**Background**

Small machine builders and repair shops buy clamping, pushing and ejecting cylinders online, often as replacements. Our brand needs a compact double-acting pneumatic cylinder of 32 mm bore and 20 mm stroke, sold with switches that report its end positions. Leaks, wrongly wired switches and parts shaken loose in the post cause most returns.

**Goals**

- Push and pull a 25 kg payload that runs on the customer's own guide. Pull at least 370 N at 0.6 MPa.
- Run at up to 500 mm/s.
- Signal both ends of the stroke to a 24 V controller input, over two wires and at up to 100 mA, with a visible light. Swapped wires must not destroy a switch.
- Let the user move each switch along the cylinder without opening it, and fit one on any of the four long sides.
- Factory cost of no more than 12 euros with both switches.

**Constraints**

- 50,000 a year.
- Air at 0.15 to 1.0 MPa; proof pressure 1.5 MPa. Indoor use, 5 to 60 °C.
- Stroke tolerance +1 / 0 mm, pressurised.
- At most 70 mm long with the rod in, and 65 x 65 mm across with switches, leads apart. At most 300 g without leads.
- Mounting from either end: M6 threads on a 34 mm square, with passage for M4 socket screws.
- Two G1/8 ports on one side. The rod end takes an M6 stud and a 10 mm spanner.
- Survives a 1 m drop in its carton with the switches mounted.
- The maker is a pneumatics firm with general machining, metal forming, moulding, finishing and electronics assembly, and suppliers of castings, profiles, pressings, printed parts and standard components.

**Design reasoning**

**What the air and the payload ask**

A 32 mm piston has 804 mm². It pushes with 804 x 0.6 = 483 N at 0.6 MPa and 804 N at 1.0 MPa. The 25 kg payload weighs 245 N, about half the push at 0.6 MPa, which leaves force for friction and acceleration.

The pull sets the rod. A 16 mm rod leaves 603 mm² and 362 N, short of 370 N. A 12 mm rod leaves 691 mm² and 415 N, and has room for the M6 thread and the spanner flats.

At proof pressure each end closure holds 804 x 1.5 = 1.2 kN. Stopping the moving mass turns out to load them harder.

**Fitting the stroke into 70 mm**

A tube between two end blocks, held by tie rods, is the usual alternative. Each block must hold a G1/8 port with a 10.6 mm mouth, so it is about 14 mm long. Piston, bumpers and stroke need 38 mm between them. With 7 mm of rod in front, that makes 73 mm.

I put the covers inside the barrel instead, so the ports overlap them lengthwise. The body is then 54.5 mm long and the cylinder 61.5 mm.

One 6063-T6 extrusion serves as barrel, frame, port block and switch rail. The cost aim favours this: the die makes every switch groove, and only the ends, bore, ports and holes are machined. The body is 44 mm square. A rib on the port side rises to 28 mm from the axis, because a 10.2 mm deep port sunk from the 22 mm flat would break into the bore. The wall under the wide channels is 3 mm, so hoop stress at proof pressure is 1.5 x 16 / 3 = 8 MPa.

**Closing the two ends**

The front must open for new seals. Its turned 6061-T6 cover sits on a step behind a 34 x 1.2 retaining ring.

The rear could have a second ring. To save that part, the rear cover has a 0.6 mm lip that is rolled outward into a groove. It is of 6061-T4, which is soft enough to roll. Rolling presses the cover on its step, so this seat is 34.5 mm wide and gives 56 mm² of contact; a 34 mm seat would give about 29 mm². The price is a rear end that can't be opened.

A 29 x 1.5 O-ring seals each cover in the barrel, squeezed by about 19 per cent. All seals are smaller than the cover seats, so they pass the grooves untouched and meet only a 20 degree cone.

**Getting air past the covers**

Each port feeds its chamber through a 2.3 mm hole. The front hole opens round the 29 mm spigot of the front cover, and the rear one round the 27 mm hub of the piston. The rear cover masks about a quarter of its hole and leaves 3 mm². At 500 mm/s the air there moves at 0.5 x 804 / 3 = 134 m/s, well below the speed of sound.

**Stopping at the ends**

Adjustable air cushions need a spear and a pocket at each end. At 5 mm each, the cylinder would grow to 71.5 mm. I use a moulded NBR bumper of 90 Shore A on each side of the piston, standing 1.5 mm proud.

I estimate its stiffness at 1,600 N/mm, still to be tested. If it gives 1.25 mm it stores 1.25 J. The thrust at 1.0 MPa supplies 1.0 J of that, which leaves 0.24 J for the moving mass. The cover then takes 1,600 x 1.25 = 2 kN. In the front groove, 83 mm² of contact carries this at 24 MPa. At the rear, the rolled lip's 61 mm² of contact carries it at 33 MPa; the bending from its slant is still to be worked out.

So the full payload and the full speed don't go together: 25 kg at 500 mm/s carries 3.1 J. The limit is 1.9 kg at 500 mm/s, or 25 kg at 140 mm/s on a level guide. Pushed downward at 1.0 MPa, the payload's weight adds 245 x 1.25 mm = 0.3 J, which is more than the 0.24 J left, so 25 kg isn't allowed there; nor pulled downward, where 1.25 - 0.86 - 0.31 leaves 0.08 J. At 0.6 MPa the thrust supplies only 0.6 J, and 140 mm/s is possible again by the same estimate. Before release for use beyond these limits, a shock absorber must be chosen for each end of the guide, to stop the payload before the bumpers do. Its size has to be worked out from the payload's energy plus the work of thrust and weight over its own travel. The model doesn't have these shock absorbers yet.

**The piston pack**

A magnet holder and a piston, both turned from 6061-T6, sit on the rod's 8 mm shank with a bonded ferrite ring between them. The holder's seat is 0.2 mm longer than the magnet, so riveting the rod's end doesn't squeeze it. One rivet replaces a nut and its locking.

When the bumper stops an outward stroke, the payload pulls on the rivet head with about 2,000 - 804 = 1.2 kN. Over 32 mm² of shear area that is 37 MPa.

The rod is C45, ground, hard chromed and polished. It runs in a sintered bronze bush in the front cover, and an acetal ring on the holder is the second bearing. Centre to centre they are 28 mm apart with the rod in but only 8 mm with it out, so side loads belong on the customer's guide.

**A switch for every side**

The narrow switch groove needs a lip on each side, more than 23.6 mm from the axis. Beside the ports, the root of the rib gives the inner lip; the other three faces, at 22 mm, have no metal for it. Those faces get wide, shallow channels, and the switch comes in two forms.

The slim one lies in a groove beside the ports, and its screw jacks it against the lips. The block one stands in a channel, where a hardened steel hook grips the lip. They slide over 27 and 34 mm, more than the stroke.

Both contain the same FR4 board, which saves a second design and its stock. A reed contact suits a two-wire input; a usual three-wire electronic sensor needs another core. Three diodes carry the load current past the LED, and a fourth carries it if the wires are swapped. The housings are moulded in PA6, with TPU pieces where the leads leave, and are filled with clear epoxy.

**Leads, assembly and service**

The slim switch's lead leaves along its groove and the block switch's lead leaves upward. Each has a brown and a blue core.

The rear cover is rolled in first. The riveted piston pack then enters from the front through a tapered sleeve, followed by the front cover and the retaining ring. The switches slide in last and are tightened on locking lacquer. Both ship at the front end; the user slides the slim one back 20 mm to report the retracted position. With the ring out, the front cover and piston come out for a new piston seal, rod seal and front O-ring.

**Check against the brief**

- Pull: 415 N at 0.6 MPa, before friction. For 370 N, friction may take 45 N at most; it has to be measured.
- Payload of 25 kg: missed at 500 mm/s, and when pushed or pulled downward at 1.0 MPa; not shown yet up to 140 mm/s on a level guide, or downward at 0.6 MPa, since both rest on the bumper's stiffness, which must be measured first.
- Speed of 500 mm/s: to be tested, with at most 1.9 kg.
- Pressure range and proof: to be tested. The body's lip ahead of the retaining ring is 1.5 mm, less than DIN 472 asks, and only 0.85 mm of wall separates the front port from the cover's seat. The lip can stay: under the ring's 322 degrees it has 150 mm² in shear at the groove's 35.7 mm diameter, so the bumper's 2 kN load it with 13 MPa, and 6063-T6 yields in shear at about 100 MPa. The port wall's stress at 1.5 MPa has to be worked out before release.
- Stroke: 20 mm, plus about 0.9 mm of bumper give at 1.0 MPa. This leaves under 0.1 mm for the tolerances of body, covers, piston and bumpers, so these must be added up and the bumpers probably stiffened; then to be tested.
- Length: met, 61.5 mm. Cross-section: met, 50 x 52 mm as shipped, and 58 x 44 mm with the block switch opposite the ports.
- Mass: met by estimate, 245 g.
- Mounting, ports and rod end: met. Each end has four M6 threads on a 34 mm square, with 5 mm holes that pass M4 screws; both G1/8 ports are in the rib; the rod has an M6 thread and flats 9.9 mm apart.
- Switch on any side, adjustable from outside: met.
- Signals, light and swapped wires: to be tested.
- Temperature and carton drop: to be tested.
- Cost: not costed; parts and labour at 50,000 a year must be added up against the 12 euros. The single extrusion, the rolled rear cover, the rivet and the shared board serve it.

design.py (build123d, millimetres) builds the pieces and their assembly, and ends with product, the parts list, where each made piece names the folder of its shop programs. Its other words: bodies: what moves as one, the first standing still; joins: how the copies of a body hold; joints: a tree, each at 0 in the pose drawn; holds_by: the pair that keeps a setting, or hand, or load; flexible: thin and springy; stops: copies that meet at the end of a range; cables: drawn only; order: each copy with the way it comes from, and how far; show: about six seconds of the product at work; set: formed after fitting; comes_out: pulls right out; in_place: wound, tied or threaded where it sits; yearly: how many are made in a year; spec: the ratings, loads, sizes and flows of such a product; drives: what moves each axis; tools: tool points with their payload. Part 1 of 2:

FILE: design.py
"""Compact double-acting air cylinder, 32 mm bore x 20 mm stroke, with a magnet piston and two reed switches.

Round pieces and the body are built along their own Z, which points to the rear of the cylinder.
Switch pieces are built with X along the cylinder and Z away from its axis.
"""
from math import cos, pi, radians, sin, tan

from build123d import *


# ---- Main sizes and ratings
BORE, STROKE, ROD_D = 32, 20, 12  # under pressure the bumpers give, and the stroke grows within its +1 / 0
WORKING_MPA, HIGHEST_MPA, PROOF_MPA = 0.6, 1.0, 1.5
TOP_SPEED, NEEDED_BORE = 500, 2  # mm/s, and the clear air passage that this speed needs

# ---- Body: one extrusion; the port rib lies on its +X
SQUARE, BODY_L = 44, 54.5
HALF = SQUARE / 2
CORNER_D, CORNER_R = 59.2, 1.5
PROFILE_R, EDGE_BREAK = 0.4, 0.25
RIB_TOP, RIB_W, RIB_SLOPE = 28, 14.6, 21
CHANNEL_MOUTH, CHANNEL_W, CHANNEL_DEPTH, LIP_T, FIN_T = 16.4, 19.5, 3, 1.6, 1.6
CHANNEL_ANGLES = (90, 180, 270)
GROOVE_ANGLE, GROOVE_FLOOR, GROOVE_SHOULDER, GROOVE_W, GROOVE_NECK = 25, 19.4, 23.6, 5, 3.7
# Mounting faces: M6 on a 34 mm square; the counterbores take ISO 4762 M4 screws that pass right through
BOLT_SQUARE, BOLT_THREAD, BOLT_DRILL = 34, 6, 5
COUNTERBORE_D, COUNTERBORE_DEPTH = 8.2, 5.5
TAP_LEAD = 2  # pitches of a bottoming tap that run on past the full thread
BOLT_PITCH, BOLT_MOUTH = 1, 6.6
BOLT_THREAD_DEPTH = 14  # of full thread
BOLT_TAP_DEPTH = BOLT_THREAD_DEPTH + TAP_LEAD * BOLT_PITCH
PORT_THREAD, PORT_PITCH, PORT_DRILL, PORT_MOUTH = 9.728, 0.907, 8.8, 10.6
PORT_FROM_END = 9
PORT_PLACES = (PORT_FROM_END, BODY_L - PORT_FROM_END)
PORT_THREAD_DEPTH, PORT_DEPTH, FEED_D = 7.4, 10.2, 2.3  # full thread, floor, feed hole
PORT_TAP_LEAD = 1.5  # pitches of a form E tap, whose short lead keeps the port's floor away from the front cover's seat
PORT_TAP_DEPTH = PORT_THREAD_DEPTH + PORT_TAP_LEAD * PORT_PITCH
FEED_SHIFTS = (0.9, 0.7)  # rearward, so that each feed hole lies between its cover's O-ring and the piston's seal, even while a bumper gives
FEED_PLACES = [port + shift for port, shift in zip(PORT_PLACES, FEED_SHIFTS)]
BARREL_D = BORE + 0.04  # the middle of H8 once the hard anodising has grown into it
# Every seal is smaller than the cover seats: it passes their grooves untouched, and meets only this cone into the barrel
LEAD_IN, LEAD_ANGLE = 0.5, 20
LEAD_L = LEAD_IN / tan(radians(LEAD_ANGLE))
# Front seat, with a JIS B 2804 groove for a 34 mm bore
SEAT_D, RING_GROOVE_D, RING_GROOVE_W, RING_LIP = 34, 35.7, 1.35, 1.5
FRONT_SEAT_DEPTH = 4.3
# Rear seat: wider, since its shoulder bears the rolling of the cover's lip
REAR_SEAT_D, REAR_GROOVE_W, REAR_LIP, REAR_SEAT_DEPTH = 34.5, 1.7, 1, 3.7

# ---- Covers: each has a flange that lies on its seat's shoulder, and a plug that carries an O-ring into the barrel
CHAMFER, FLANGE_BREAK = 0.3, 0.15
COVER_PLAY = 0.1  # before anodising
COVER_CORD, COVER_RING_D, COVER_GROOVE_D, COVER_GROOVE_W = 1.5, 29, 29.6, 2
OUTER_LAND, INNER_LAND = 1.4, 0.8
PLUG_D, PLUG_L = BORE - COVER_PLAY, OUTER_LAND + COVER_GROOVE_W + INNER_LAND
COVER_D, COVER_X = SEAT_D - COVER_PLAY, RING_LIP + RING_GROOVE_W
FLANGE_T = FRONT_SEAT_DEPTH - COVER_X
BOSS_D, BOSS_OUT, BOSS_ROOT_R, MOUTH_D, MOUTH_L = 22, 2.7, 0.4, 14.2, 0.9
BOSS_L = BOSS_OUT + COVER_X
SPIGOT_D, SPIGOT_END = 29, 10  # air from the front port flows round the spigot
COVER_L = SPIGOT_END - COVER_X
ROD_SEAL_D, ROD_SEAL_GROOVE_W, THROAT_D = 17, 3, 12.5
# ISO 2795 bush, drawn free, for an H7 seat. Pressed in on a sizing mandrel, its bore closes to 12.03: 0.05 over the plated rod
BUSH_D, BUSH_L, BUSH_GRIP, BUSH_BORE = 16, 8, 0.03, ROD_D + 0.05
REAR_D, REAR_X = REAR_SEAT_D - COVER_PLAY, BODY_L - REAR_SEAT_DEPTH - PLUG_L
REAR_PLATE_T = PLUG_L + REAR_SEAT_DEPTH - REAR_LIP - REAR_GROOVE_W
ROLLED_LIP_D, ROLLED_LIP_T = RING_GROOVE_D - COVER_PLAY, 0.6
DISH_D = REAR_D - 2 * ROLLED_LIP_T

# ---- Retaining ring 34 x 1.2, as it sits in its groove
RING_T, RING_BACK_W, RING_END_W = 1.2, 3.3, 1.9
RING_LUG_D, RING_LUG_BLEND, RING_EYE_D, RING_EYE_R = 4.6, 1.5, 2, 15.8
RING_GAP, RING_EYE_ANGLE, RING_TURN = 38, 27, 185

# ---- Rod: the end takes an M6 stud and a 10 mm spanner
ROD_OUT = 7
ROD_GROUND_D = ROD_D - 0.06  # f7 once it has its 20 um of chrome
FLATS, FLAT_L, ROD_TURN = 9.9, 2.8, 24
ROD_CHAMFER = 0.5
ROD_THREAD, ROD_PITCH, ROD_DRILL, ROD_MOUTH = 6, 1, 5, 6.8
ROD_THREAD_DEPTH, ROD_DRILL_DEPTH, ROD_DRILL_ANGLE = 12, 16, 140
ROD_TAP_DEPTH = ROD_THREAD_DEPTH + TAP_LEAD * ROD_PITCH
SHANK_D, SHANK_PLAY, RIVET_D, RIVET_H, RIVET_R = 8, 0.04, 10.5, 1.3, 0.8

# ---- Piston and magnet holder
PISTON_D, PISTON_L, HOLDER_L = 31.6, 7, 8
# Each bumper is NBR of 90 Shore A, and its rim snaps into an undercut at the floor of its recess
BUMPER_D, BUMPER_HOLE, BUMPER_T, BUMPER_RECESS = 24, 15, 3, 1.5
RIM_D, RIM_T, UNDERCUT_D, UNDERCUT_W = 25.2, 0.8, 25.4, 0.9
VENT_W, VENT_DEPTH, VENTS = 2, 1, 4
HOLDER_X = SPIGOT_END + BUMPER_T - BUMPER_RECESS + STROKE
PISTON_X = HOLDER_X + HOLDER_L
PISTON_LAND = 1
WEAR_W, WEAR_T, WEAR_PLAY, WEAR_CUT = 3, 1.5, 0.12, 1.5
WEAR_GROOVE_D, WEAR_GROOVE_W = BORE - 2 * WEAR_T - WEAR_PLAY, WEAR_W + 0.2
MAGNET_D, MAGNET_HOLE, MAGNET_T, MAGNET_PLAY = 31, 18, 3, 0.2  # the play keeps the rivet's force off the magnet
MAGNET_SEAT_D, MAGNET_SEAT_L = MAGNET_HOLE - MAGNET_PLAY, MAGNET_T + MAGNET_PLAY
HOLDER_LAND = (HOLDER_L - MAGNET_SEAT_L - WEAR_GROOVE_W) / 2
SEAL_ROOT_D, SEAL_W, SEAL_GROOVE_W, SEAL_H = 24, 3.25, 3.5, 4.5
CROWN_L = 2 * PISTON_LAND + SEAL_GROOVE_W
HUB_D, WELL_D = 27, 27.8  # air from the rear port flows round the hub, which sinks into a well in the rear cover as the bumper gives
WELL_DEPTH = PISTON_X + PISTON_L - BUMPER_RECESS + BUMPER_T - REAR_X
GASKET_CORD, GASKET_RECESS_D, GASKET_RECESS, GASKET_MOUTH, GASKET_LEAD_L = 1.5, 10.3, 2.4, 11.2, 0.8
SHOULDER_Z = ROD_OUT + HOLDER_X + BUMPER_RECESS
RIVET_Z = ROD_OUT + PISTON_X + PISTON_L - BUMPER_RECESS

# ---- Both switches
LEAD_D, CORE_D = 2.8, 0.8
POTTED_L = 4  # of the lead's jacket, in the resin
WINDOW_L, WINDOW_W, WINDOW_DEPTH = 2.6, 0.9, 0.2
DRAFT = 0.5
SLOPE = tan(radians(DRAFT))
# One board serves both. It lies on four ribs in a trough, which stays open round it for the resin; its X runs from its tip to the lead
BOARD_L, BOARD_W, BOARD_T, BOARD_PLAY, POTTING_T, TROUGH_R = 13.2, 3, 0.8, 0.2, 0.9, 0.4
RIB_T, RIB_GAP = 0.8, 2.4
RIBS_AT = (0.1, 11.2)
LED_AT, RESISTOR_AT, CHIP_ROW = 1.6, 3.6, 0.66
DIODES_AT = (3.2, 6, 7.9, 9.8)  # across the underside
CHIP_ROOM, DIODE_ROOM = (1.6, 0.7, 0.6), (0.9, 2, 0.7)  # 0402 and SOD-523, with their solder
WIRE_AT, WIRE_PITCH, BOARD_HOLE = 12.25, 1.1, 0.55
# The reed's leads run straight for 1.2 from the glass, for the forming clamp, and are soldered through the board
REED_D, REED_L, REED_WIRE, REED_STRAIGHT, REED_BEND_R, REED_TAIL = 1.8, 7, 0.35, 1.2, 0.4, 0.3
REED_SPAN = REED_L + 2 * (REED_STRAIGHT + REED_BEND_R)
REED_AT, REED_ROW, REED_Z, BUFFER_T = 6.05, -0.4, 1.2, 0.2
REED_SEAT = Pos(REED_AT, REED_ROW, BOARD_T)

# ---- Slim switch; its tip is X = 0 and its underside Z = 0
SLIM_X, SLIM_LIFT = 0.2, 0.7
SLIM_L, SLIM_W, SLIM_NECK, SLIM_H = 24.9, 4.5, 3.4, 4.9
SLIM_FOOT_R, SLIM_EDGE_R = 0.5, 0.2  # a rounder foot would leave the trough a feather edge
SLIM_SHOULDER = GROOVE_SHOULDER - GROOVE_FLOOR - SLIM_LIFT + (GROOVE_W - SLIM_W) / 2
SLIM_WINDOW_X, SLIM_SCREW_X = 8.7, 2.3
SLIM_BOARD_X = SLIM_WINDOW_X - LED_AT
SLIM_TROUGH_X, SLIM_TROUGH_W, SLIM_CEILING, SLIM_VAULT_R = 4.6, BOARD_W + BOARD_PLAY, 4.1, 1.2
SLIM_BOARD_SEAT = Pos(SLIM_BOARD_X, 0, POTTING_T)
COLLAR_L, SLIM_LEAD_Z = 2.4, 2.6
SLIM_JACKET_END = Location((SLIM_L - POTTED_L, 0, SLIM_LEAD_Z), (0, 90, 0))
# Two jaws in the trough bite the lead's jacket, and the head of the collar's tongue hooks behind them
JAW_FROM_END, TONGUE_W, TONGUE_HEAD_L, TONGUE_PLAY = 1.6, 2.2, 0.7, 0.05
SLIM_THREAD, SLIM_PITCH, SLEEVE_D, SLEEVE_L = 2, 0.4, 3, 3
SLIM_HEAD_D, SLIM_HEAD_H, SLIM_HEAD_R, SLIM_SCREW_L, SLOT_W, SLOT_DEPTH = 2.6, 0.7, 0.5, 5.2, 0.5, 0.4
SLIM_RECESS_D = 2.8
SLIM_RECESS = 0.9  # the screw's head stays clear of this floor, so that its tip does the clamping

# ---- Block switch; the face of its end cap is X = 0 and its underside Z = 0
BLOCK_X, BLOCK_Y, BLOCK_LIFT = -0.3, 4, 0.2
BLOCK_L, BLOCK_W, BLOCK_H, BLOCK_EDGE_R, BLOCK_TAIL, BLOCK_TAIL_R = 20.8, 6, 9.3, 0.7, 0.7, 0.5
BLOCK_WINDOW_X = 17.7
BLOCK_BOARD_X = BLOCK_WINDOW_X + LED_AT
BLOCK_TROUGH_W, BLOCK_CEILING = 4.2, 7.9
BLOCK_BOARD_SEAT = Location((BLOCK_BOARD_X, 0, POTTING_T), (0, 0, 180))
CAP_T, CAP_L, CAP_W, CAP_RISE, BLOCK_LEAD_X = 0.7, 6.3, 4.5, 1.5, 3.7
CAP_CORNER_R, CAP_EDGE_R = 0.4, 0.2
BLOCK_JACKET_END = Pos(BLOCK_LEAD_X, 0, BLOCK_CEILING - POTTED_L)
CAP_PLUG_L, CAP_PLUG_W = 0.9, 2.2
LUG_X, LUG_L, LUG_REACH, LUG_R, LUG_EDGE_R, LUG_SCREW_Y = 9.2, 7.2, 8.8, 0.7, 0.5, 5.4
LUG_Z = CHANNEL_DEPTH - BLOCK_LIFT
HEAD_RECESS_W, HEAD_RECESS = 5.2, 1.3
BLOCK_THREAD, BLOCK_SCREW_L, BLOCK_SCREW_HOLE = 2.5, 4, 2.7
PAN_D, PAN_H, PAN_R, CROSS_L, CROSS_W, CROSS_DEPTH = 5, 2.1, 1.2, 2.6, 0.6, 1.2
# The hook reaches under the channel's lip, and its screw draws it up against the lug
HOOK_L, HOOK_WEB, HOOK_JAW_T, HOOK_ARM_T, HOOK_R, HOOK_PLAY = 5, 1, 1.1, 2.5, 0.3, 0.1
HOOK_BACK = BLOCK_W / 2 + HOOK_PLAY
HOOK_JAW_Z = LUG_Z - LIP_T
HOOK_JAW_Y, HOOK_ARM_Y, HOOK_TOP, POCKET_TOP = 5.5, 7.7, 6.5, 6.9

UP = (Align.CENTER, Align.CENTER, Align.MIN)
DOWN = (Align.CENTER, Align.CENTER, Align.MAX)
STANDING = (Align.CENTER, Align.MIN)


def half_section(*points):
    """A closed outline of (radius, z) points, to be revolved about Z."""
    with BuildSketch(Plane.XZ) as section:
        with BuildLine():
            Polyline(*points, close=True)
        make_face()
    return section.sketch


def ring_edges(part, d, z):
    """The circular edges of diameter d at height z."""
    return [e for e in part.edges().filter_by(GeomType.CIRCLE) if abs(2 * e.radius - d) < 1e-3 and abs(e.arc_center.Z - z) < 1e-3]


def body_profile():
    """The outline of the extrusion: port rib, three wide channels and two narrow grooves."""
    rib_root = RIB_W / 2 + (RIB_TOP - HALF) * tan(radians(RIB_SLOPE))
    neck = GROOVE_SHOULDER + (GROOVE_W - GROOVE_NECK) / 2
    floor, lip = HALF - CHANNEL_DEPTH, HALF - LIP_T
    groove = [(GROOVE_FLOOR, GROOVE_W / 2), (GROOVE_SHOULDER, GROOVE_W / 2), (neck, GROOVE_NECK / 2), (RIB_TOP, GROOVE_NECK / 2)]
    with BuildSketch() as profile:
        Rectangle(SQUARE, SQUARE)
        Circle(CORNER_D / 2, mode=Mode.INTERSECT)
        fillet(profile.vertices(), CORNER_R)
        Polygon((HALF, -rib_root), (RIB_TOP, -RIB_W / 2), (RIB_TOP, RIB_W / 2), (HALF, rib_root), align=None)
        for angle in CHANNEL_ANGLES:
            with Locations(Rot(0, 0, angle)):
                with Locations((floor, 0)):
                    Rectangle(CHANNEL_DEPTH, CHANNEL_MOUTH, align=(Align.MIN, Align.CENTER), mode=Mode.SUBTRACT)
                    Rectangle(lip - floor, CHANNEL_W, align=(Align.MIN, Align.CENTER), mode=Mode.SUBTRACT)
                    Rectangle(CHANNEL_DEPTH, FIN_T, align=(Align.MIN, Align.CENTER))
        with Locations(Rot(0, 0, GROOVE_ANGLE), Rot(0, 0, -GROOVE_ANGLE)):
            Polygon(*[(r, -t) for r, t in groove], *groove[::-1], align=None, mode=Mode.SUBTRACT)
        fillet([v for v in profile.vertices() if min(abs(v.X), abs(v.Y)) < BOLT_SQUARE / 2], PROFILE_R)
    return profile.sketch


def cover_seat(d, lip, groove_w, depth):
    """(radius, depth from the end face) of a cover's seat: mouth, groove, shoulder, and the cone into the barrel."""
    seat, barrel, groove = d / 2, BARREL_D / 2, RING_GROOVE_D / 2
    return [(seat + CHAMFER, 0), (seat, CHAMFER), (seat, lip), (groove, lip), (groove, lip + groove_w), (seat, lip + groove_w),
            (seat, depth), (barrel + LEAD_IN, depth), (barrel, depth + LEAD_L)]


def make_body():
    with BuildPart() as body:
        extrude(body_profile(), amount=BODY_L)
        ends = body.faces().filter_by(Axis.Z)
        chamfer(ends.edges(), EDGE_BREAK)
        # bore, with a cover seat at each end
        front = cover_seat(SEAT_D, RING_LIP, RING_GROOVE_W, FRONT_SEAT_DEPTH)
        rear = [(r, BODY_L - depth) for r, depth in reversed(cover_seat(REAR_SEAT_D, REAR_LIP, REAR_GROOVE_W, REAR_SEAT_DEPTH))]
        revolve(half_section((0, 0), *front, *rear, (0, BODY_L)), Axis.Z, mode=Mode.SUBTRACT)
        # mounting holes, alike from both ends
        for end in (Plane.XY.reverse(), Plane.XY.offset(BODY_L)):
            with Locations(end):
                with GridLocations(BOLT_SQUARE, BOLT_SQUARE, 2, 2):
                    CounterSinkHole(COUNTERBORE_D / 2, COUNTERBORE_D / 2 + EDGE_BREAK, COUNTERBORE_DEPTH, 90)
                    with Locations((0, 0, -COUNTERBORE_DEPTH)):
                        CounterSinkHole(BOLT_THREAD / 2, BOLT_MOUTH / 2, BOLT_TAP_DEPTH - COUNTERBORE_DEPTH, 90)
                    Cylinder(BOLT_DRILL / 2, BODY_L / 2, align=DOWN, mode=Mode.SUBTRACT)
        # ports, each with a feed hole into its chamber
        with Locations(Plane.YZ.offset(RIB_TOP)):
            with Locations(*[(0, z) for z in PORT_PLACES]):
                CounterSinkHole(PORT_THREAD / 2, PORT_MOUTH / 2, PORT_TAP_DEPTH, 90)
                Cylinder(PORT_DRILL / 2, PORT_DEPTH, align=DOWN, mode=Mode.SUBTRACT)
            with Locations(*[(0, z) for z in FEED_PLACES]):
                Cylinder(FEED_D / 2, RIB_TOP, align=DOWN, mode=Mode.SUBTRACT)
    return body.part


def outer_groove(d, root_d, z, width):
    """The section of a square groove from the diameter d down to root_d."""
    return half_section((root_d / 2, z), (d / 2, z), (d / 2, z + width), (root_d / 2, z + width))


def make_front_cover():
    """Z = 0 is the face that bears on the retaining ring."""
    seal_z = MOUTH_L - BOSS_L
    with BuildPart() as cover:
        Cylinder(COVER_D / 2, FLANGE_T, align=UP)
        Cylinder(PLUG_D / 2, FLANGE_T + PLUG_L, align=UP)
        Cylinder(SPIGOT_D / 2, COVER_L, align=UP)
        Cylinder(BOSS_D / 2, BOSS_L, align=DOWN)
        revolve(outer_groove(PLUG_D, COVER_GROOVE_D, FLANGE_T + OUTER_LAND, COVER_GROOVE_W), Axis.Z, mode=Mode.SUBTRACT)
        # from the nose: mouth, seal groove, throat, bush seat
        steps = [(MOUTH_D, -BOSS_L, seal_z), (ROD_SEAL_D, seal_z, seal_z + ROD_SEAL_GROOVE_W), (THROAT_D, seal_z, COVER_L),
                 (BUSH_D, COVER_L - BUSH_L, COVER_L)]
        for d, start, end in steps:
            with Locations((0, 0, start)):
                Cylinder(d / 2, end - start, align=UP, mode=Mode.SUBTRACT)
        fillet(ring_edges(cover, BOSS_D, 0), BOSS_ROOT_R)
        broken = [(BOSS_D, -BOSS_L), (MOUTH_D, -BOSS_L), (PLUG_D, FLANGE_T + PLUG_L), (SPIGOT_D, COVER_L), (BUSH_D, COVER_L)]
        chamfer([e for d, z in broken for e in ring_edges(cover, d, z)], CHAMFER)
        chamfer(ring_edges(cover, COVER_D, 0) + ring_edges(cover, COVER_D, FLANGE_T), FLANGE_BREAK)
    return cover.part


def rear_cover_with(lip_d, lip_h):
    """The rear cover, with a thin lip round its outer face that ends at the diameter lip_d. Z = 0 is the end of its plug."""
    top = REAR_PLATE_T + lip_h
    with BuildPart() as cover:
        Cylinder(PLUG_D / 2, PLUG_L, align=UP)
        with Locations((0, 0, PLUG_L)):
            Cylinder(REAR_D / 2, REAR_PLATE_T - PLUG_L, align=UP)
        revolve(half_section((DISH_D / 2, REAR_PLATE_T), (REAR_D / 2, REAR_PLATE_T), (lip_d / 2, top), (lip_d / 2 - ROLLED_LIP_T, top)), Axis.Z)
        revolve(outer_groove(PLUG_D, COVER_GROOVE_D, INNER_LAND, COVER_GROOVE_W), Axis.Z, mode=Mode.SUBTRACT)
        Cylinder(WELL_D / 2, WELL_DEPTH, align=UP, mode=Mode.SUBTRACT)
        chamfer(ring_edges(cover, PLUG_D, 0) + ring_edges(cover, WELL_D, 0), CHAMFER)
        chamfer(ring_edges(cover, REAR_D, PLUG_L), FLANGE_BREAK)
    return cover.part


def make_rear_cover():
    """As set: the lip is rolled outward until its end props against the outer wall of the body's groove, where load only spreads it further."""
    return rear_cover_with(ROLLED_LIP_D, REAR_GROOVE_W)


def make_bumper():
    """Z = 0 lies on the floor of its recess. The vents let air reach the middle of the piston."""
    with BuildPart() as bumper:
        Cylinder(BUMPER_D / 2, BUMPER_T, align=UP)
        Cylinder(RIM_D / 2, RIM_T, align=UP)
        Cylinder(BUMPER_HOLE / 2, BUMPER_T, align=UP, mode=Mode.SUBTRACT)
        with BuildSketch(Plane.XY.offset(BUMPER_T)):
            with PolarLocations((BUMPER_D + BUMPER_HOLE) / 4, VENTS):
                Rectangle(BUMPER_D / 4, VENT_W)
        extrude(amount=-VENT_DEPTH, mode=Mode.SUBTRACT)
    return bumper.part


def rod_blank(length, pointed=True):
    """The rod before riveting, when its shank ends in a cone that leads O-ring, holder and piston on. Z = 0 is its front face."""
    run_out, shank = (ROD_D - FLATS) / 2, (SHANK_D - SHANK_PLAY) / 2
    with BuildPart() as rod:
        Cylinder(ROD_GROUND_D / 2, SHOULDER_Z, align=UP)
        Cylinder(shank, length, align=UP)
        if pointed:
            revolve(half_section((shank, length - LEAD_L), (shank, length), (shank - LEAD_IN, length)), Axis.Z, mode=Mode.SUBTRACT)
        chamfer(ring_edges(rod, ROD_GROUND_D, 0), ROD_CHAMFER)
        chamfer(ring_edges(rod, ROD_GROUND_D, SHOULDER_Z), CHAMFER)
        # spanner flats; their bevelled run-out spares the rod seal at assembly
        with BuildSketch(Plane.YZ):
            Polygon((FLATS / 2, 0), (ROD_D / 2, 0), (ROD_D / 2, FLAT_L + run_out), (FLATS / 2, FLAT_L), align=None)
            mirror(about=Plane.YZ)
        extrude(amount=ROD_D, both=True, mode=Mode.SUBTRACT)
        point = ROD_DRILL / 2 / tan(radians(ROD_DRILL_ANGLE / 2))
        revolve(half_section((0, 0), (ROD_MOUTH / 2, 0), (ROD_THREAD / 2, (ROD_MOUTH - ROD_THREAD) / 2), (ROD_THREAD / 2, ROD_TAP_DEPTH),
                             (ROD_DRILL / 2, ROD_TAP_DEPTH), (ROD_DRILL / 2, ROD_DRILL_DEPTH), (0, ROD_DRILL_DEPTH + point)), Axis.Z, mode=Mode.SUBTRACT)
    return rod.part


def make_rod():
    """As set: the end of the shank is riveted over the piston."""
    with BuildPart() as rod:
        add(rod_blank(RIVET_Z, pointed=False))
        with Locations((0, 0, RIVET_Z)):
            Cylinder(RIVET_D / 2, RIVET_H, align=UP)
        fillet(ring_edges(rod, RIVET_D, RIVET_Z + RIVET_H), RIVET_R)
    return rod.part


def make_magnet_holder():
    """Z = 0 is its front face, which carries a bumper."""
    with BuildPart() as holder:
        Cylinder(PISTON_D / 2, HOLDER_L - MAGNET_SEAT_L, align=UP)
        Cylinder(MAGNET_SEAT_D / 2, HOLDER_L, align=UP)
        revolve(outer_groove(PISTON_D, WEAR_GROOVE_D, HOLDER_LAND, WEAR_GROOVE_W), Axis.Z, mode=Mode.SUBTRACT)
        Cylinder(SHANK_D / 2, HOLDER_L, align=UP, mode=Mode.SUBTRACT)
        Cylinder(BUMPER_D / 2, BUMPER_RECESS, align=UP, mode=Mode.SUBTRACT)
        with Locations((0, 0, BUMPER_RECESS)):
            Cylinder(UNDERCUT_D / 2, UNDERCUT_W, align=DOWN, mode=Mode.SUBTRACT)
        broken = [(PISTON_D, 0), (MAGNET_SEAT_D, HOLDER_L), (BUMPER_D, 0), (SHANK_D, BUMPER_RECESS)]
        chamfer([e for d, z in broken for e in ring_edges(holder, d, z)], CHAMFER)
    return holder.part


def make_piston():
    """Z = 0 is the face that traps the magnet."""
    with BuildPart() as piston:
        Cylinder(PISTON_D / 2, CROWN_L, align=UP)
        Cylinder(HUB_D / 2, PISTON_L, align=UP)
        revolve(outer_groove(PISTON_D, SEAL_ROOT_D, PISTON_LAND, SEAL_GROOVE_W), Axis.Z, mode=Mode.SUBTRACT)
        Cylinder(SHANK_D / 2, PISTON_L, align=UP, mode=Mode.SUBTRACT)
        Cylinder(GASKET_RECESS_D / 2, GASKET_RECESS, align=UP, mode=Mode.SUBTRACT)
        Cone(GASKET_MOUTH / 2, GASKET_RECESS_D / 2, GASKET_LEAD_L, align=UP, mode=Mode.SUBTRACT)
        with Locations((0, 0, PISTON_L - BUMPER_RECESS)):
            Cylinder(BUMPER_D / 2, BUMPER_RECESS, align=UP, mode=Mode.SUBTRACT)
            Cylinder(UNDERCUT_D / 2, UNDERCUT_W, align=UP, mode=Mode.SUBTRACT)
        broken = [(PISTON_D, 0), (PISTON_D, CROWN_L), (HUB_D, PISTON_L), (BUMPER_D, PISTON_L), (SHANK_D, GASKET_RECESS)]
        chamfer([e for d, z in broken for e in ring_edges(piston, d, z)], CHAMFER)
    return piston.part


def plain_ring(d, hole, length):
    with BuildPart() as ring:
        Cylinder(d / 2, length, align=UP)
        Cylinder(hole / 2, length, align=UP, mode=Mode.SUBTRACT)
    return ring.part


def make_magnet():
    return plain_ring(MAGNET_D, MAGNET_HOLE, MAGNET_T)


def make_bush():
    with BuildPart() as bush:
        add(plain_ring(BUSH_D + BUSH_GRIP, BUSH_BORE, BUSH_L))
        chamfer(bush.edges().filter_by(GeomType.CIRCLE), CHAMFER)
    return bush.part


def make_wear_ring():
    """Cut on the slant, so that it springs over the holder's land."""
    with BuildPart() as ring:
        add(plain_ring(WEAR_GROOVE_D + 2 * WEAR_T, WEAR_GROOVE_D, WEAR_W))
        with Locations((-BORE / 2, 0, WEAR_W / 2)):
            Box(4 * WEAR_T, WEAR_CUT, 3 * WEAR_W, rotation=(45, 0, 0), mode=Mode.SUBTRACT)
    return ring.part


def make_piston_seal():
    """A two-way seal whose Z section springs its two lips against the bore; drawn free, about its middle plane."""
    root, w = SEAL_ROOT_D / 2, SEAL_W / 2
    section = [(0, -w + 0.3), (0, w - 0.3), (0.3, w), (1, w), (1.2, -0.4), (1.6, -0.4), (1.8, w), (SEAL_H - 0.6, w), (SEAL_H, w - 0.7), (SEAL_H - 0.4, 0),
               (SEAL_H, -w + 0.7), (SEAL_H - 0.6, -w), (3.2, -w), (3, 0.4), (2.6, 0.4), (2.4, -w), (0.3, -w)]
    with BuildPart() as seal:
        revolve(half_section(*[(root + r, z) for r, z in section]), Axis.Z)
    return seal.part


def make_rod_seal():
    """A pressure lip behind and a wiper lip in front; drawn free. Z = 0 is the front wall of its groove."""
    rod, back = ROD_D / 2, (ROD_SEAL_D - ROD_D) / 2
    section = [(back, 0), (back + 0.1, 2.8), (1.8, 2.8), (1.4, 1.5), (1.1, 1.5), (0.5, 2.8), (-0.3, 2.5), (0.2, 1.1), (0.2, 0.3),
               (-0.2, -0.6), (0.4, -0.8), (1, -0.5), (1, 0)]
    with BuildPart() as seal:
        revolve(half_section(*[(rod + r, z) for r, z in section]), Axis.Z)
    return seal.part


def o_ring(bore, cord):
    with BuildPart() as ring:
        Torus((bore + cord) / 2, cord / 2)
    return ring.part


def make_cover_o_ring():
    return o_ring(COVER_RING_D, COVER_CORD)


def make_piston_o_ring():
    return o_ring(SHANK_D, GASKET_CORD)


def make_retaining_ring():
    """Its gap lies on +X."""
    outer, gap = RING_GROOVE_D / 2, radians(RING_GAP / 2)
    eyes = dict(radius=RING_EYE_R, count=2, start_angle=-RING_EYE_ANGLE, angular_range=2 * RING_EYE_ANGLE, endpoint=True)
    with BuildPart() as ring:
        with BuildSketch() as outline:
            Circle(outer)
            with Locations(((RING_BACK_W - RING_END_W) / 2, 0)):
                Circle(outer - (RING_BACK_W + RING_END_W) / 2, mode=Mode.SUBTRACT)
            with PolarLocations(**eyes):
                Circle(RING_LUG_D / 2)
            Circle(outer, mode=Mode.INTERSECT)
            Polygon((0, 0), (SEAT_D * cos(gap), -SEAT_D * sin(gap)), (SEAT_D * cos(gap), SEAT_D * sin(gap)), align=None, mode=Mode.SUBTRACT)
            fillet(outline.vertices().filter_by(lambda v: Vector(v).length < SEAT_D / 2 and abs(v.Y) > RING_EYE_R * sin(radians(RING_EYE_ANGLE))), RING_LUG_BLEND)
            with PolarLocations(**eyes):
                Circle(RING_EYE_D / 2, mode=Mode.SUBTRACT)
        extrude(amount=RING_T)
    return ring.part


def make_switch_board():
    with BuildPart() as board:
        Box(BOARD_L, BOARD_W, BOARD_T, align=(Align.MIN, Align.CENTER, Align.MIN))
        with Locations((REED_AT, REED_ROW, BOARD_T)):
            with GridLocations(REED_SPAN, 0, 2, 1):
                Hole(BOARD_HOLE / 2)
        with Locations((WIRE_AT, 0, BOARD_T)):
            with GridLocations(0, WIRE_PITCH, 1, 2):
                Hole(BOARD_HOLE / 2)
    return board.part


def reed_capsule(skin=0):
    """The reed's glass, or what a skin round it encloses. Z = 0 is the board's face."""
    with BuildPart() as capsule:
        with Locations((0, 0, REED_Z)):
            Cylinder(REED_D / 2 + skin, REED_L + 2 * skin, rotation=(0, 90, 0))
        fillet(capsule.edges().filter_by(GeomType.CIRCLE), REED_D / 3 + skin)
    return capsule.part


def make_reed_contact():
    leg, tip = REED_SPAN / 2, -BOARD_T - REED_TAIL
    with BuildPart() as reed:
        with BuildLine(Plane.XZ):
            FilletPolyline((-leg, tip), (-leg, REED_Z), (leg, REED_Z), (leg, tip), radius=REED_BEND_R)
        with BuildSketch(Plane.XY.offset(tip)):
            with Locations((-leg, 0)):
                Circle(REED_WIRE / 2)
        sweep()
        add(reed_capsule())
    return reed.part


def make_reed_buffer():
    """A dipped skin of soft silicone, which keeps the resin's shrinkage and heat movement off the glass"""
    with BuildPart() as buffer:
        add(reed_capsule(BUFFER_T))
        add(make_reed_contact(), mode=Mode.SUBTRACT)
    return buffer.part


def loaded_board():
    """What a board displaces in the resin."""
    with BuildPart() as board:
        Box(BOARD_L, BOARD_W, BOARD_T, align=(Align.MIN, Align.CENTER, Align.MIN))
        with Locations(REED_SEAT):
            add(make_reed_contact())
            add(reed_capsule(BUFFER_T))
        with Locations((LED_AT, CHIP_ROW, BOARD_T), (RESISTOR_AT, CHIP_ROW, BOARD_T)):
            Box(*CHIP_ROOM, align=UP)
        with Locations(*[(x, 0) for x in DIODES_AT]):
            Box(*DIODE_ROOM, align=DOWN)
    return board.part


def core_ends(board_seat, jacket_end, side):
    """Where one core leaves its hole in the board, and where it enters the jacket."""
    hole = (board_seat * Pos(WIRE_AT, side * WIRE_PITCH / 2, BOARD_T)).position
    return hole, jacket_end.position + Vector(0, hole.Y, 0)


def potting(trough, board_seat, jacket_end, end_piece):
    """Clear epoxy, cast round board, cores and jacket: it seals the circuit, anchors the lead and carries the LED's light"""
    with BuildPart() as resin:
        add(trough)
        add([board_seat * loaded_board(), end_piece], mode=Mode.SUBTRACT)
        with Locations(jacket_end):
            Cylinder(LEAD_D / 2, POTTED_L, align=UP, mode=Mode.SUBTRACT)
        for side in (1, -1):
            hole, jacket = core_ends(board_seat, jacket_end, side)
            with Locations(Plane((hole + jacket) / 2, z_dir=jacket - hole)):
                Cylinder(CORE_D / 2, (jacket - hole).length + CORE_D, mode=Mode.SUBTRACT)
    return resin.part


def span(x0, x1, width, z=0, y=0):
    """A rectangle from x0 to x1, lying at the height z."""
    with BuildSketch(Plane.XY.offset(z)) as plan:
        with Locations(((x0 + x1) / 2, y)):
            Rectangle(x1 - x0, width)
    return plan.sketch


def hollow(plan, depth, radius=TROUGH_R):
    """What a drafted core leaves, standing on plan, with its upper edges and its corners rounded."""
    with BuildPart() as core:
        extrude(plan, amount=depth, taper=DRAFT)
        fillet(core.edges() - core.edges().group_by(Axis.Z)[0], radius)
    return core.part


def rib_pair(x, gap, ceiling, down_to):
    """Two drafted ribs that face each other across a trough, and hang from its ceiling."""
    with BuildPart() as ribs:
        with BuildSketch(Plane.XY.offset(ceiling)):
            with Locations((x, 0)):
                Rectangle(RIB_T, BLOCK_W)
                Rectangle(RIB_T, gap, mode=Mode.SUBTRACT)
        extrude(amount=down_to - ceiling, taper=DRAFT)
    return ribs.part


def slim_section():
    """The slim switch seen end on: its shoulders bear under the lips of the narrow groove."""
    neck = SLIM_SHOULDER + (SLIM_W - SLIM_NECK) / 2
    foot = SLIM_W / 2 + SLIM_SHOULDER * SLOPE
    side = [(foot, 0), (SLIM_W / 2, SLIM_SHOULDER), (SLIM_NECK / 2, neck), (SLIM_NECK / 2, SLIM_H)]
    with BuildSketch(Plane.YZ) as section:
        Polygon(*side, *[(-y, z) for y, z in reversed(side)], align=None)
        fillet(section.vertices().group_by(Axis.Y)[0], SLIM_FOOT_R)
        fillet(section.vertices().group_by(Axis.Y)[-1], SLIM_EDGE_R)
    return section.sketch


def slim_trough():
    """Wide enough for the lead's jacket. Resin is poured in ahead of the board, and drives the air out behind it"""
    with BuildPart() as trough:
        add(hollow(span(SLIM_TROUGH_X, SLIM_L + 2 * SLIM_VAULT_R, SLIM_TROUGH_W), SLIM_CEILING, SLIM_VAULT_R))
        split(bisect_by=Plane.YZ.offset(SLIM_L), keep=Keep.BOTTOM)
        # rests for the board, a stop at its tip, and the jaws
        for x in RIBS_AT:
            add(rib_pair(SLIM_BOARD_X + x, RIB_GAP, SLIM_CEILING, POTTING_T + BOARD_T), mode=Mode.SUBTRACT)
        add(rib_pair(SLIM_BOARD_X - RIB_T / 2 - BOARD_PLAY / 2, RIB_GAP, SLIM_CEILING, POTTING_T), mode=Mode.SUBTRACT)
        add(rib_pair(SLIM_L - JAW_FROM_END, RIB_GAP, SLIM_CEILING, 0), mode=Mode.SUBTRACT)
    return trough.part


def slim_bar(length):
    """A length of the slim section, with draft on both ends."""
    lean = SLIM_H * SLOPE
    with BuildPart() as bar:
        extrude(slim_section(), amount=length)
        with BuildSketch(Plane.XZ):
            Polygon((0, 0), (length, 0), (length - lean, SLIM_H), (lean, SLIM_H), align=None)
        extrude(amount=SLIM_W, both=True, mode=Mode.INTERSECT)
    return bar.part


def make_slim_housing():
    with BuildPart() as housing:
        add(slim_bar(SLIM_L))
        add(slim_trough(), mode=Mode.SUBTRACT)
        # the sleeve's hole, and the recess in which the screw's head lies
        with Locations((SLIM_SCREW_X, 0)):
            Cylinder(SLEEVE_D / 2, SLEEVE_L, align=UP, mode=Mode.SUBTRACT)
        with Locations((SLIM_SCREW_X, 0, SLIM_H)):
            CounterBoreHole(SLIM_THREAD / 2 + 0.1, SLIM_RECESS_D / 2, SLIM_RECESS)
        # the LED shines through a thinned patch
        extrude(span(SLIM_WINDOW_X - WINDOW_L / 2, SLIM_WINDOW_X + WINDOW_L / 2, WINDOW_W, SLIM_H), amount=-WINDOW_DEPTH, mode=Mode.SUBTRACT)
    return housing.part


def make_slim_collar():
    """Closes the trough round the lead, and eases the lead's bending. X = 0 is the housing's end."""
    head = -JAW_FROM_END - RIB_T / 2 - TONGUE_PLAY
    with BuildPart() as collar:
        add(slim_bar(COLLAR_L))
        extrude(span(head, COLLAR_L / 2, TONGUE_W), amount=POTTING_T)
        extrude(span(head - TONGUE_HEAD_L, head, BOARD_W), amount=POTTING_T)
        with BuildSketch(Plane.YZ):
            with Locations((0, SLIM_LEAD_Z)):
                Circle(LEAD_D / 2)
        extrude(amount=COLLAR_L, mode=Mode.SUBTRACT)
    return collar.part


def make_slim_potting():
    return potting(slim_trough(), SLIM_BOARD_SEAT, SLIM_JACKET_END, Pos(SLIM_L, 0, 0) * make_slim_collar())


def make_sleeve():
    with BuildPart() as sleeve:
        Cylinder(SLEEVE_D / 2, SLEEVE_L, align=DOWN)
        Hole(SLIM_THREAD / 2)
    return sleeve.part


def make_slim_screw():
    """Its tip bears on the groove's floor and lifts the switch against the lips. Z = 0 is under the head."""
    with BuildPart() as screw:
        Cylinder(SLIM_THREAD / 2, SLIM_SCREW_L, align=DOWN)
        Cylinder(SLIM_HEAD_D / 2, SLIM_HEAD_H, align=UP)
        chamfer(ring_edges(screw, SLIM_THREAD, -SLIM_SCREW_L), CHAMFER)
        fillet(ring_edges(screw, SLIM_HEAD_D, SLIM_HEAD_H), SLIM_HEAD_R)
        with Locations((0, 0, SLIM_HEAD_H)):
            Box(SLIM_HEAD_D, SLOT_W, SLOT_DEPTH, align=DOWN, mode=Mode.SUBTRACT)
    return screw.part


def block_section(x):
    """The block switch seen end on: widest at the level of the cylinder's face, where its mould parts."""
    side = [(BLOCK_W / 2 - LUG_Z * SLOPE, 0), (BLOCK_W / 2, LUG_Z), (BLOCK_W / 2 - (BLOCK_H - LUG_Z) * SLOPE, BLOCK_H)]
    with BuildSketch(Plane.YZ.offset(x)) as section:
        Polygon(*side, *[(-y, z) for y, z in reversed(side)], align=None)
        fillet(section.vertices().group_by(Axis.Y)[-1], BLOCK_EDGE_R)
    return section.sketch


def block_trough():
    """Stepped ribs hold the board in the middle, so that resin runs past it on every side"""
    with BuildPart() as trough:
        add(hollow(span(0, BLOCK_BOARD_X + BOARD_PLAY, BLOCK_TROUGH_W), BLOCK_CEILING))
        split(bisect_by=Plane.YZ.offset(CAP_T))
        for x in RIBS_AT:
            add(rib_pair(BLOCK_BOARD_X - x, RIB_GAP, BLOCK_CEILING, POTTING_T + BOARD_T), mode=Mode.SUBTRACT)
            add(rib_pair(BLOCK_BOARD_X - x, BOARD_W + BOARD_PLAY / 2, BLOCK_CEILING, POTTING_T), mode=Mode.SUBTRACT)
    return trough.part


def block_lug():
    with BuildPart() as lug:
        with BuildSketch(Plane.XY.offset(LUG_Z)) as plan:
            with Locations((LUG_X, 0)):
                Rectangle(LUG_L, LUG_REACH, align=STANDING)
            fillet(plan.vertices().group_by(Axis.Y)[-1], LUG_R)
        extrude(amount=BLOCK_H - LUG_Z, taper=DRAFT)
        fillet(lug.edges().group_by(Axis.Z)[-1].sort_by(Axis.Y)[1:], LUG_EDGE_R)
    return lug.part


def make_block_housing():
    lean = (BLOCK_H - LUG_Z) * SLOPE
    pocket_l = HOOK_L + 4 * HOOK_PLAY
    pocket_w = HOOK_ARM_Y + 2 * HOOK_PLAY - BLOCK_W / 2
    with BuildPart() as housing:
        extrude(block_section(CAP_T), amount=BLOCK_L - CAP_T)
        # both ends lean inward above the parting, and the tail's upper edge is rounded
        with BuildSketch(Plane.XZ):
            Polygon((CAP_T, LUG_Z), (CAP_T + lean, BLOCK_H), (CAP_T, BLOCK_H), align=None)
            Polygon((BLOCK_L, LUG_Z), (BLOCK_L, BLOCK_H), (BLOCK_L - BLOCK_TAIL, BLOCK_H), align=None)
        extrude(amount=BLOCK_W, both=True, mode=Mode.SUBTRACT)
        fillet(housing.edges().filter_by(Axis.Y).group_by(Axis.Z)[-1].sort_by(Axis.X)[-1], BLOCK_TAIL_R)
        # lug, with a recess for the screw's head above and a pocket for the hook below
        add(block_lug())
        with BuildSketch(Plane.XY.offset(BLOCK_H)):
            with Locations((LUG_X, LUG_SCREW_Y)):
                Circle(HEAD_RECESS_W / 2)
                Rectangle(HEAD_RECESS_W, LUG_REACH, align=STANDING)
        extrude(amount=-HEAD_RECESS, mode=Mode.SUBTRACT)
        add(hollow(span(LUG_X - pocket_l / 2, LUG_X + pocket_l / 2, pocket_w, LUG_Z, (BLOCK_W + pocket_w) / 2), POCKET_TOP - LUG_Z), mode=Mode.SUBTRACT)
        with Locations((LUG_X, LUG_SCREW_Y, POCKET_TOP)):
            Cylinder(BLOCK_SCREW_HOLE / 2, BLOCK_H, align=UP, mode=Mode.SUBTRACT)
        add(block_trough(), mode=Mode.SUBTRACT)
        # notch for the cap's head
        extrude(span(0, CAP_L, CAP_W, BLOCK_CEILING), amount=BLOCK_H - BLOCK_CEILING, mode=Mode.SUBTRACT)
        # the LED shines through a thinned patch
        extrude(span(BLOCK_WINDOW_X - WINDOW_W / 2, BLOCK_WINDOW_X + WINDOW_W / 2, WINDOW_L, BLOCK_H), amount=-WINDOW_DEPTH, mode=Mode.SUBTRACT)
    return housing.part


def cap_plan(length, width):
    """A level outline of the cap, at the trough's ceiling, with its two front corners rounded."""
    with BuildSketch() as plan:
        Rectangle(length, width, align=(Align.MIN, Align.CENTER))
        fillet(plan.vertices().group_by(Axis.X)[0], CAP_CORNER_R)
    return Plane.XY.offset(BLOCK_CEILING) * plan.sketch


def make_block_cap():
    """Closes the front of the trough and leads the cable out upward."""
    roof = BLOCK_H - BLOCK_CEILING
    with BuildPart() as cap:
        extrude(cap_plan(CAP_T, BLOCK_W), amount=roof)
        extrude(block_section(0), amount=CAP_T, mode=Mode.INTERSECT)
        extrude(cap_plan(CAP_T, BLOCK_W), amount=-BLOCK_CEILING, taper=DRAFT)
        # a plug behind the plate keys it into the resin
        extrude(span(CAP_T / 2, CAP_T + CAP_PLUG_L, CAP_PLUG_W, BLOCK_CEILING), amount=POTTING_T - BLOCK_CEILING, taper=DRAFT)
        extrude(cap_plan(CAP_L, CAP_W), amount=roof + CAP_RISE)
        fillet(cap.edges().group_by(Axis.Z)[-1], CAP_EDGE_R)
        with Locations((BLOCK_LEAD_X, 0, BLOCK_CEILING)):
            Cylinder(LEAD_D / 2, roof + CAP_RISE, align=UP, mode=Mode.SUBTRACT)
    return cap.part


def make_block_potting():
    return potting(block_trough(), BLOCK_BOARD_SEAT, BLOCK_JACKET_END, make_block_cap())


def hook_blank():
    """The hook as moulded, in the block switch's Y and Z."""
    front, under = HOOK_BACK + HOOK_WEB, HOOK_TOP - HOOK_ARM_T
    with BuildPart() as hook:
        with BuildSketch(Plane.YZ) as section:
            Polygon((HOOK_BACK, HOOK_JAW_Z - HOOK_JAW_T), (HOOK_JAW_Y, HOOK_JAW_Z - HOOK_JAW_T), (HOOK_JAW_Y, HOOK_JAW_Z), (front, HOOK_JAW_Z),
                    (front, under), (HOOK_ARM_Y, under), (HOOK_ARM_Y, HOOK_TOP), (HOOK_BACK, HOOK_TOP), align=None)
            fillet(section.vertices(), HOOK_R)
        extrude(amount=HOOK_L / 2, both=True)
    return hook.part


def make_hook():
    with BuildPart() as hook:
        add(hook_blank())
        with Locations((0, LUG_SCREW_Y, HOOK_TOP)):
            Cylinder(BLOCK_THREAD / 2, HOOK_ARM_T + HOOK_R, align=DOWN, mode=Mode.SUBTRACT)
    return hook.part


def make_block_screw():
    """ISO 7045 M2.5 pan head. Z = 0 is under the head."""
    with BuildPart() as screw:
        Cylinder(BLOCK_THREAD / 2, BLOCK_SCREW_L, align=DOWN)
        Cylinder(PAN_D / 2, PAN_H, align=UP)
        chamfer(ring_edges(screw, BLOCK_THREAD, -BLOCK_SCREW_L), CHAMFER)
        fillet(ring_edges(screw, PAN_D, PAN_H), PAN_R)
        with BuildSketch(Plane.XY.offset(PAN_H)):
            Rectangle(CROSS_L, CROSS_W)
            Rectangle(CROSS_W, CROSS_L)
        extrude(amount=-CROSS_DEPTH, mode=Mode.SUBTRACT)
    return screw.part


def on_axis(x, turn=0):
    """On the cylinder's axis, x behind the body's front face, with Z to the rear and X toward the ports."""
    return Location(Plane((x, 0, HALF), x_dir=(0, -1, 0), z_dir=(1, 0, 0))) * Rot(0, 0, turn)

SLIM = Location((SLIM_X, 0, HALF), (90 - GROOVE_ANGLE, 0, 0)) * Pos(0, 0, GROOVE_FLOOR + SLIM_LIFT)
BLOCK = Location((BLOCK_X, BLOCK_Y, SQUARE - LUG_Z))
SLIM_BOARD, BLOCK_BOARD = SLIM * SLIM_BOARD_SEAT, BLOCK * BLOCK_BOARD_SEAT

if __name__ == "__main__":
    bumper, cover_o_ring = make_bumper(), make_cover_o_ring()
    board, reed, reed_buffer = make_switch_board(), make_reed_contact(), make_reed_buffer()
    assembly = Compound(children=[
        on_axis(0) * make_body(),  # Body-1
        on_axis(COVER_X) * make_front_cover(),  # Front cover-1
        on_axis(COVER_X - RING_T, RING_TURN) * make_retaining_ring(),  # Retaining ring-1
        on_axis(MOUTH_L - BOSS_OUT) * make_rod_seal(),  # Rod seal-1
        on_axis(SPIGOT_END - BUSH_L) * make_bush(),  # Rod bush-1
        on_axis(FRONT_SEAT_DEPTH + OUTER_LAND + COVER_GROOVE_W / 2) * cover_o_ring,  # Cover O-ring-1
        on_axis(REAR_X) * make_rear_cover(),  # Rear cover-1
        on_axis(REAR_X + INNER_LAND + COVER_GROOVE_W / 2) * cover_o_ring,  # Cover O-ring-2
        on_axis(-ROD_OUT, ROD_TURN) * make_rod(),  # Rod-1
        on_axis(HOLDER_X) * make_magnet_holder(),  # Magnet holder-1
        on_axis(HOLDER_X + HOLDER_LAND + (WEAR_GROOVE_W - WEAR_W) / 2, 90) * make_wear_ring(),  # Wear ring-1
        on_axis(PISTON_X - MAGNET_SEAT_L) * make_magnet(),  # Magnet-1
        on_axis(PISTON_X) * make_piston(),  # Piston-1
        on_axis(PISTON_X + GASKET_RECESS / 2) * make_piston_o_ring(),  # Piston O-ring-1
        on_axis(PISTON_X + PISTON_LAND + SEAL_GROOVE_W / 2) * make_piston_seal(),  # Piston seal-1
        on_axis(HOLDER_X + BUMPER_RECESS) * Rot(180, 0, 0) * bumper,  # Bumper-1
        on_axis(PISTON_X + PISTON_L - BUMPER_RECESS) * bumper,  # Bumper-2
        SLIM * make_slim_housing(),  # Slim switch housing-1
        SLIM * Pos(SLIM_L, 0, 0) * make_slim_collar(),  # Slim switch collar-1
        SLIM_BOARD * board,  # Slim switch board-1
        SLIM_BOARD * REED_SEAT * reed,  # Reed contact-1
        SLIM_BOARD * REED_SEAT * reed_buffer,  # Reed buffer-1
        SLIM * make_slim_potting(),  # Slim switch potting-1
        SLIM * Location((SLIM_SCREW_X, 0, 0), (180, 0, 0)) * make_sleeve(),  # Threaded sleeve-1
        SLIM * Location((SLIM_SCREW_X, 0, SLIM_SCREW_L - SLIM_LIFT), (0, 0, -60)) * make_slim_screw(),  # Slim switch screw-1
        BLOCK * make_block_housing(),  # Block switch housing-1
        BLOCK * make_block_cap(),  # Block switch cap-1
        BLOCK_BOARD * board,  # Block switch board-1
        BLOCK_BOARD * REED_SEAT * reed,  # Reed contact-2
        BLOCK_BOARD * REED_SEAT * reed_buffer,  # Reed buffer-2
        BLOCK * make_block_potting(),  # Block switch potting-1
        BLOCK * Pos(LUG_X, 0, 0) * make_hook(),  # Hook-1
        BLOCK * Pos(LUG_X, LUG_SCREW_Y, BLOCK_H - HEAD_RECESS) * make_block_screw(),  # Block switch screw-1
    ])


def point(place, x=0, y=0, z=0):
    """A point of a placed piece, in the product's frame."""
    return [round(v, 3) for v in (place * Pos(x, y, z)).position]


def way(place, x=0, y=0, z=0):
    """A direction of a placed piece, in the product's frame."""
    return [round(b - a, 3) for a, b in zip(point(place), point(place, x, y, z))]


def lead(switch, d, finish, *route):
    return {"d": d, "finish": finish, "through": [[switch, *stop] for stop in route]}


def thread(male, d, pitch, start, end):
    return {"male": male, "d": d, "pitch": pitch, "from": start, "to": end}


PUSH_AREA = pi * BORE ** 2 / 4
FRONT, REAR = [-1, 0, 0], [1, 0, 0]
GREY, BEIGE, BLUE = "#a9a9a9 plastic", "#c4b8aa plastic", "#2f4a94 plastic"
CORES = (("brown plastic", -1), ("blue plastic", 1))
SLIM_ROUTE = [(point(SLIM * SLIM_JACKET_END), REAR), (point(SLIM, SLIM_L + 5, 0, SLIM_LEAD_Z), REAR),
              ([38.5, -22.1, 32.2], [1, -0.27, 0.08]), ([46, -25.2, 32.5], [1, -0.58, 0]), ([59, -37.6, 31], [1, -1.2, -0.3]),
              ([73, -53, 14], [1, -0.8, -1.6]), ([95, -58, LEAD_D / 2], REAR)]
BLOCK_ROUTE = [(point(BLOCK * BLOCK_JACKET_END), [0, 0, 1]), (point(BLOCK, BLOCK_LEAD_X, 0, BLOCK_H + 7), [0, 0, 1]),
               ([8.4, 4, 70], [1, 0, 1]), ([20, 3.5, 75], REAR), ([32, 3, 70.5], [1, -0.05, -0.9]),
               ([52.2, 2, 50.5], [1, -0.2, -1.05]), ([63.4, 0, 40.3], [1, -0.2, -0.85]), ([75.6, -3, 31.3], [1, -0.3, -0.55]),
               ([90.8, -10, 25.8], [1, -0.6, -0.35]), ([104, -26, 11], [0.4, -1, -1]), ([106, -46, LEAD_D / 2], [0, -1, 0])]
TAIL_L = 9  # stripped length of the cores, for the controller's terminals


def switch_cores(switch, place, board_seat, jacket_end, route):
    """Brown and blue: from the board's two holes into the jacket, and out of its far end."""
    end, onward = route[-1]
    beside = Vector(0, 0, 1).cross(Vector(onward))
    cores = []
    for finish, side in CORES:
        offset = side * WIRE_PITCH / 2
        hole, jacket = core_ends(board_seat, jacket_end, side)
        along = way(place, *(jacket - hole))
        cores.append(lead(switch, CORE_D, finish, (point(place, *hole), along), (point(place, *jacket), along)))
        cores.append(lead(switch, CORE_D, finish, (list(Vector(end) + beside * offset), onward),
                          (list(Vector(end) + Vector(onward) * TAIL_L + beside * 2 * side), list(Vector(onward) + beside * 0.3 * side))))
    return cores


product = {
    "name": "Compact air cylinder 32 x 20 with two reed switches",
    "yearly": 50000,
    "pieces": {
        "Body": {"folder": "body", "material": "aluminium 6063-T6", "finish": "aluminium"},
        "Front cover": {"folder": "front_cover", "material": "aluminium 6061-T6", "finish": "aluminium"},
        "Rear cover": {"folder": "rear_cover", "material": "aluminium 6061-T4", "finish": "aluminium", "set": True},
        "Rod": {"folder": "rod", "material": "steel C45", "finish": "chrome", "set": True},
        "Magnet holder": {"folder": "magnet_holder", "material": "aluminium 6061-T6", "finish": "aluminium"},
        "Piston": {"folder": "piston", "material": "aluminium 6061-T6", "finish": "aluminium"},
        "Bumper": {"folder": "bumper", "material": "rubber NBR", "finish": "black rubber"},
        "Retaining ring": {"bought": "internal retaining ring (circlip) 34 x 1.2, JIS B 2804", "material": "spring steel", "finish": "blackened steel", "flexible": True},
        "Rod bush": {"bought": "oil-filled sintered bronze bush 12 E7 x 16 r7 x 8", "material": "sintered bronze", "finish": "bronze"},
        "Rod seal": {"bought": "pneumatic rod lip seal with wiper 12 x 17 x 2.8, NBR", "material": "rubber NBR", "finish": "black rubber"},
        "Piston seal": {"bought": "pneumatic two-way piston seal 32 x 24 x 3.25, NBR", "material": "rubber NBR", "finish": "black rubber"},
        "Cover O-ring": {"bought": f"ORING {COVER_RING_D}x{COVER_CORD}", "material": "rubber NBR"},
        "Piston O-ring": {"bought": f"ORING {SHANK_D}x{GASKET_CORD}", "material": "rubber NBR"},
        "Wear ring": {"bought": "split piston guide ring 32 x 29 x 3", "material": "acetal (POM)", "finish": "white plastic", "flexible": True},
        "Magnet": {"bought": "bonded ferrite ring magnet 31 x 18 x 3, magnetised axially", "material": "bonded ferrite", "finish": "#3a3432 plastic", "grams": 5.5},
        "Reed contact": {"bought": "glass reed contact 1.8 x 7, normally open, 10 W 170 V 0.5 A, leads formed to 10.2, 10 to 15 AT as formed", "material": "glass", "finish": "clear", "grams": 0.04},
        "Reed buffer": {"bought": "clear silicone dip coating, 0.01 ml", "material": "silicone", "finish": "clear", "grams": 0.01},
        "Slim switch board": {"folder": "switch_board", "material": "FR4", "finish": "green plastic"},
        "Block switch board": {"folder": "switch_board", "material": "FR4", "finish": "green plastic"},
        "Slim switch housing": {"folder": "slim_housing", "material": "PA6", "finish": BEIGE},
        "Slim switch collar": {"folder": "slim_collar", "material": "TPU", "finish": BLUE},
        "Slim switch potting": {"bought": "clear epoxy potting resin, 0.15 ml", "material": "epoxy resin", "finish": "clear", "grams": 0.17},
        "Threaded sleeve": {"bought": f"INSERT M{SLIM_THREAD}x{SLEEVE_L}"},
        "Slim switch screw": {"folder": "slim_screw", "material": "stainless steel 304", "finish": "stainless steel",
                              "threads": [thread(True, SLIM_THREAD, SLIM_PITCH, [0, 0, -SLIM_PITCH], [0, 0, -SLIM_SCREW_L])]},
        "Block switch housing": {"folder": "block_housing", "material": "PA6", "finish": BEIGE},
        "Block switch cap": {"folder": "block_cap", "material": "TPU", "finish": BLUE},
        "Block switch potting": {"bought": "clear epoxy potting resin, 0.5 ml", "material": "epoxy resin", "finish": "clear", "grams": 0.56},
        "Hook": {"folder": "hook", "material": "stainless steel 420", "finish": "stainless steel"},
        "Block switch screw": {"bought": f"ISO7045 M{BLOCK_THREAD}x{BLOCK_SCREW_L}", "finish": "stainless steel"},
    },
    "bodies": {
        "body": ["Body-1"],
        "rod": ["Rod-1", "Magnet holder-1", "Wear ring-1", "Magnet-1", "Piston-1", "Piston O-ring-1", "Piston seal-1", "Bumper-1", "Bumper-2"],
        "slim switch": ["Slim switch housing-1", "Slim switch collar-1", "Slim switch board-1", "Reed contact-1", "Reed buffer-1", "Slim switch potting-1",
                        "Threaded sleeve-1", "Slim switch screw-1"],
        "block switch": ["Block switch housing-1", "Block switch cap-1", "Block switch board-1", "Reed contact-2", "Reed buffer-2", "Block switch potting-1",
                         "Hook-1", "Block switch screw-1"],
    },
    "joins": [
        ["Rear cover-1", "Body-1", "stake"],  # its lip is rolled all round into the groove
        ["Rod-1", "Piston-1", "stake"],
        ["Rod-1", "Magnet holder-1", "stake"],  # squeezed between the rod's shoulder and the piston by the same rivet
        ["Rod bush-1", "Front cover-1", "press"],
        ["Bumper-1", "Magnet holder-1", "snap"],
        ["Bumper-2", "Piston-1", "snap"],
        ["Retaining ring-1", "Body-1", "snap"],  # closed with pliers and let go in its groove
        ["Threaded sleeve-1", "Slim switch housing-1", "press"],  # knurled, and melted in against a shoulder
        ["Reed contact-1", "Slim switch board-1", "solder"],
        ["Reed contact-2", "Block switch board-1", "solder"],
        ["Slim switch potting-1", "Slim switch housing-1", "glue"],
        ["Slim switch potting-1", "Slim switch board-1", "glue"],
        ["Slim switch collar-1", "Slim switch housing-1", "glue"],
        ["Slim switch collar-1", "Slim switch potting-1", "glue"],
        ["Block switch potting-1", "Block switch housing-1", "glue"],
        ["Block switch potting-1", "Block switch board-1", "glue"],
        ["Block switch cap-1", "Block switch housing-1", "glue"],
        ["Block switch cap-1", "Block switch potting-1", "glue"],
    ],
    # The round rod is also free to turn about its axis
    "joints": [{"name": "stroke", "type": "slide", "on": "body", "moves": "rod", "at": [0, 0, HALF], "axis": FRONT, "range": [0, STROKE]},
               # Settings, not axes: each switch is slid along its groove by hand and clamped, and comes out at either end
               {"name": "slim setting", "type": "slide", "on": "body", "moves": "slim switch", "at": point(SLIM), "axis": REAR,
                "range": [0, BODY_L - SLIM_L - COLLAR_L], "comes_out": True, "holds_by": ["Slim switch screw-1", "Body-1"]},
               {"name": "block setting", "type": "slide", "on": "body", "moves": "block switch", "at": point(BLOCK), "axis": REAR,
                "range": [0, BODY_L - BLOCK_L], "comes_out": True, "holds_by": ["Hook-1", "Body-1"]}],
    "stops": [{"joint": "stroke", "at": 0, "between": ["Bumper-2", "Rear cover-1"]},
              {"joint": "stroke", "at": STROKE, "between": ["Bumper-1", "Front cover-1"]}],
    # The drive is the cylinder itself. Rated and peak are its push at 0.6 and 1.0 MPa; it pulls with 415 and 691 N
    "drives": [{"joint": "stroke", "by": ["Body-1", "Piston-1"], "rated": round(PUSH_AREA * WORKING_MPA), "peak": round(PUSH_AREA * HIGHEST_MPA), "speed": TOP_SPEED}],
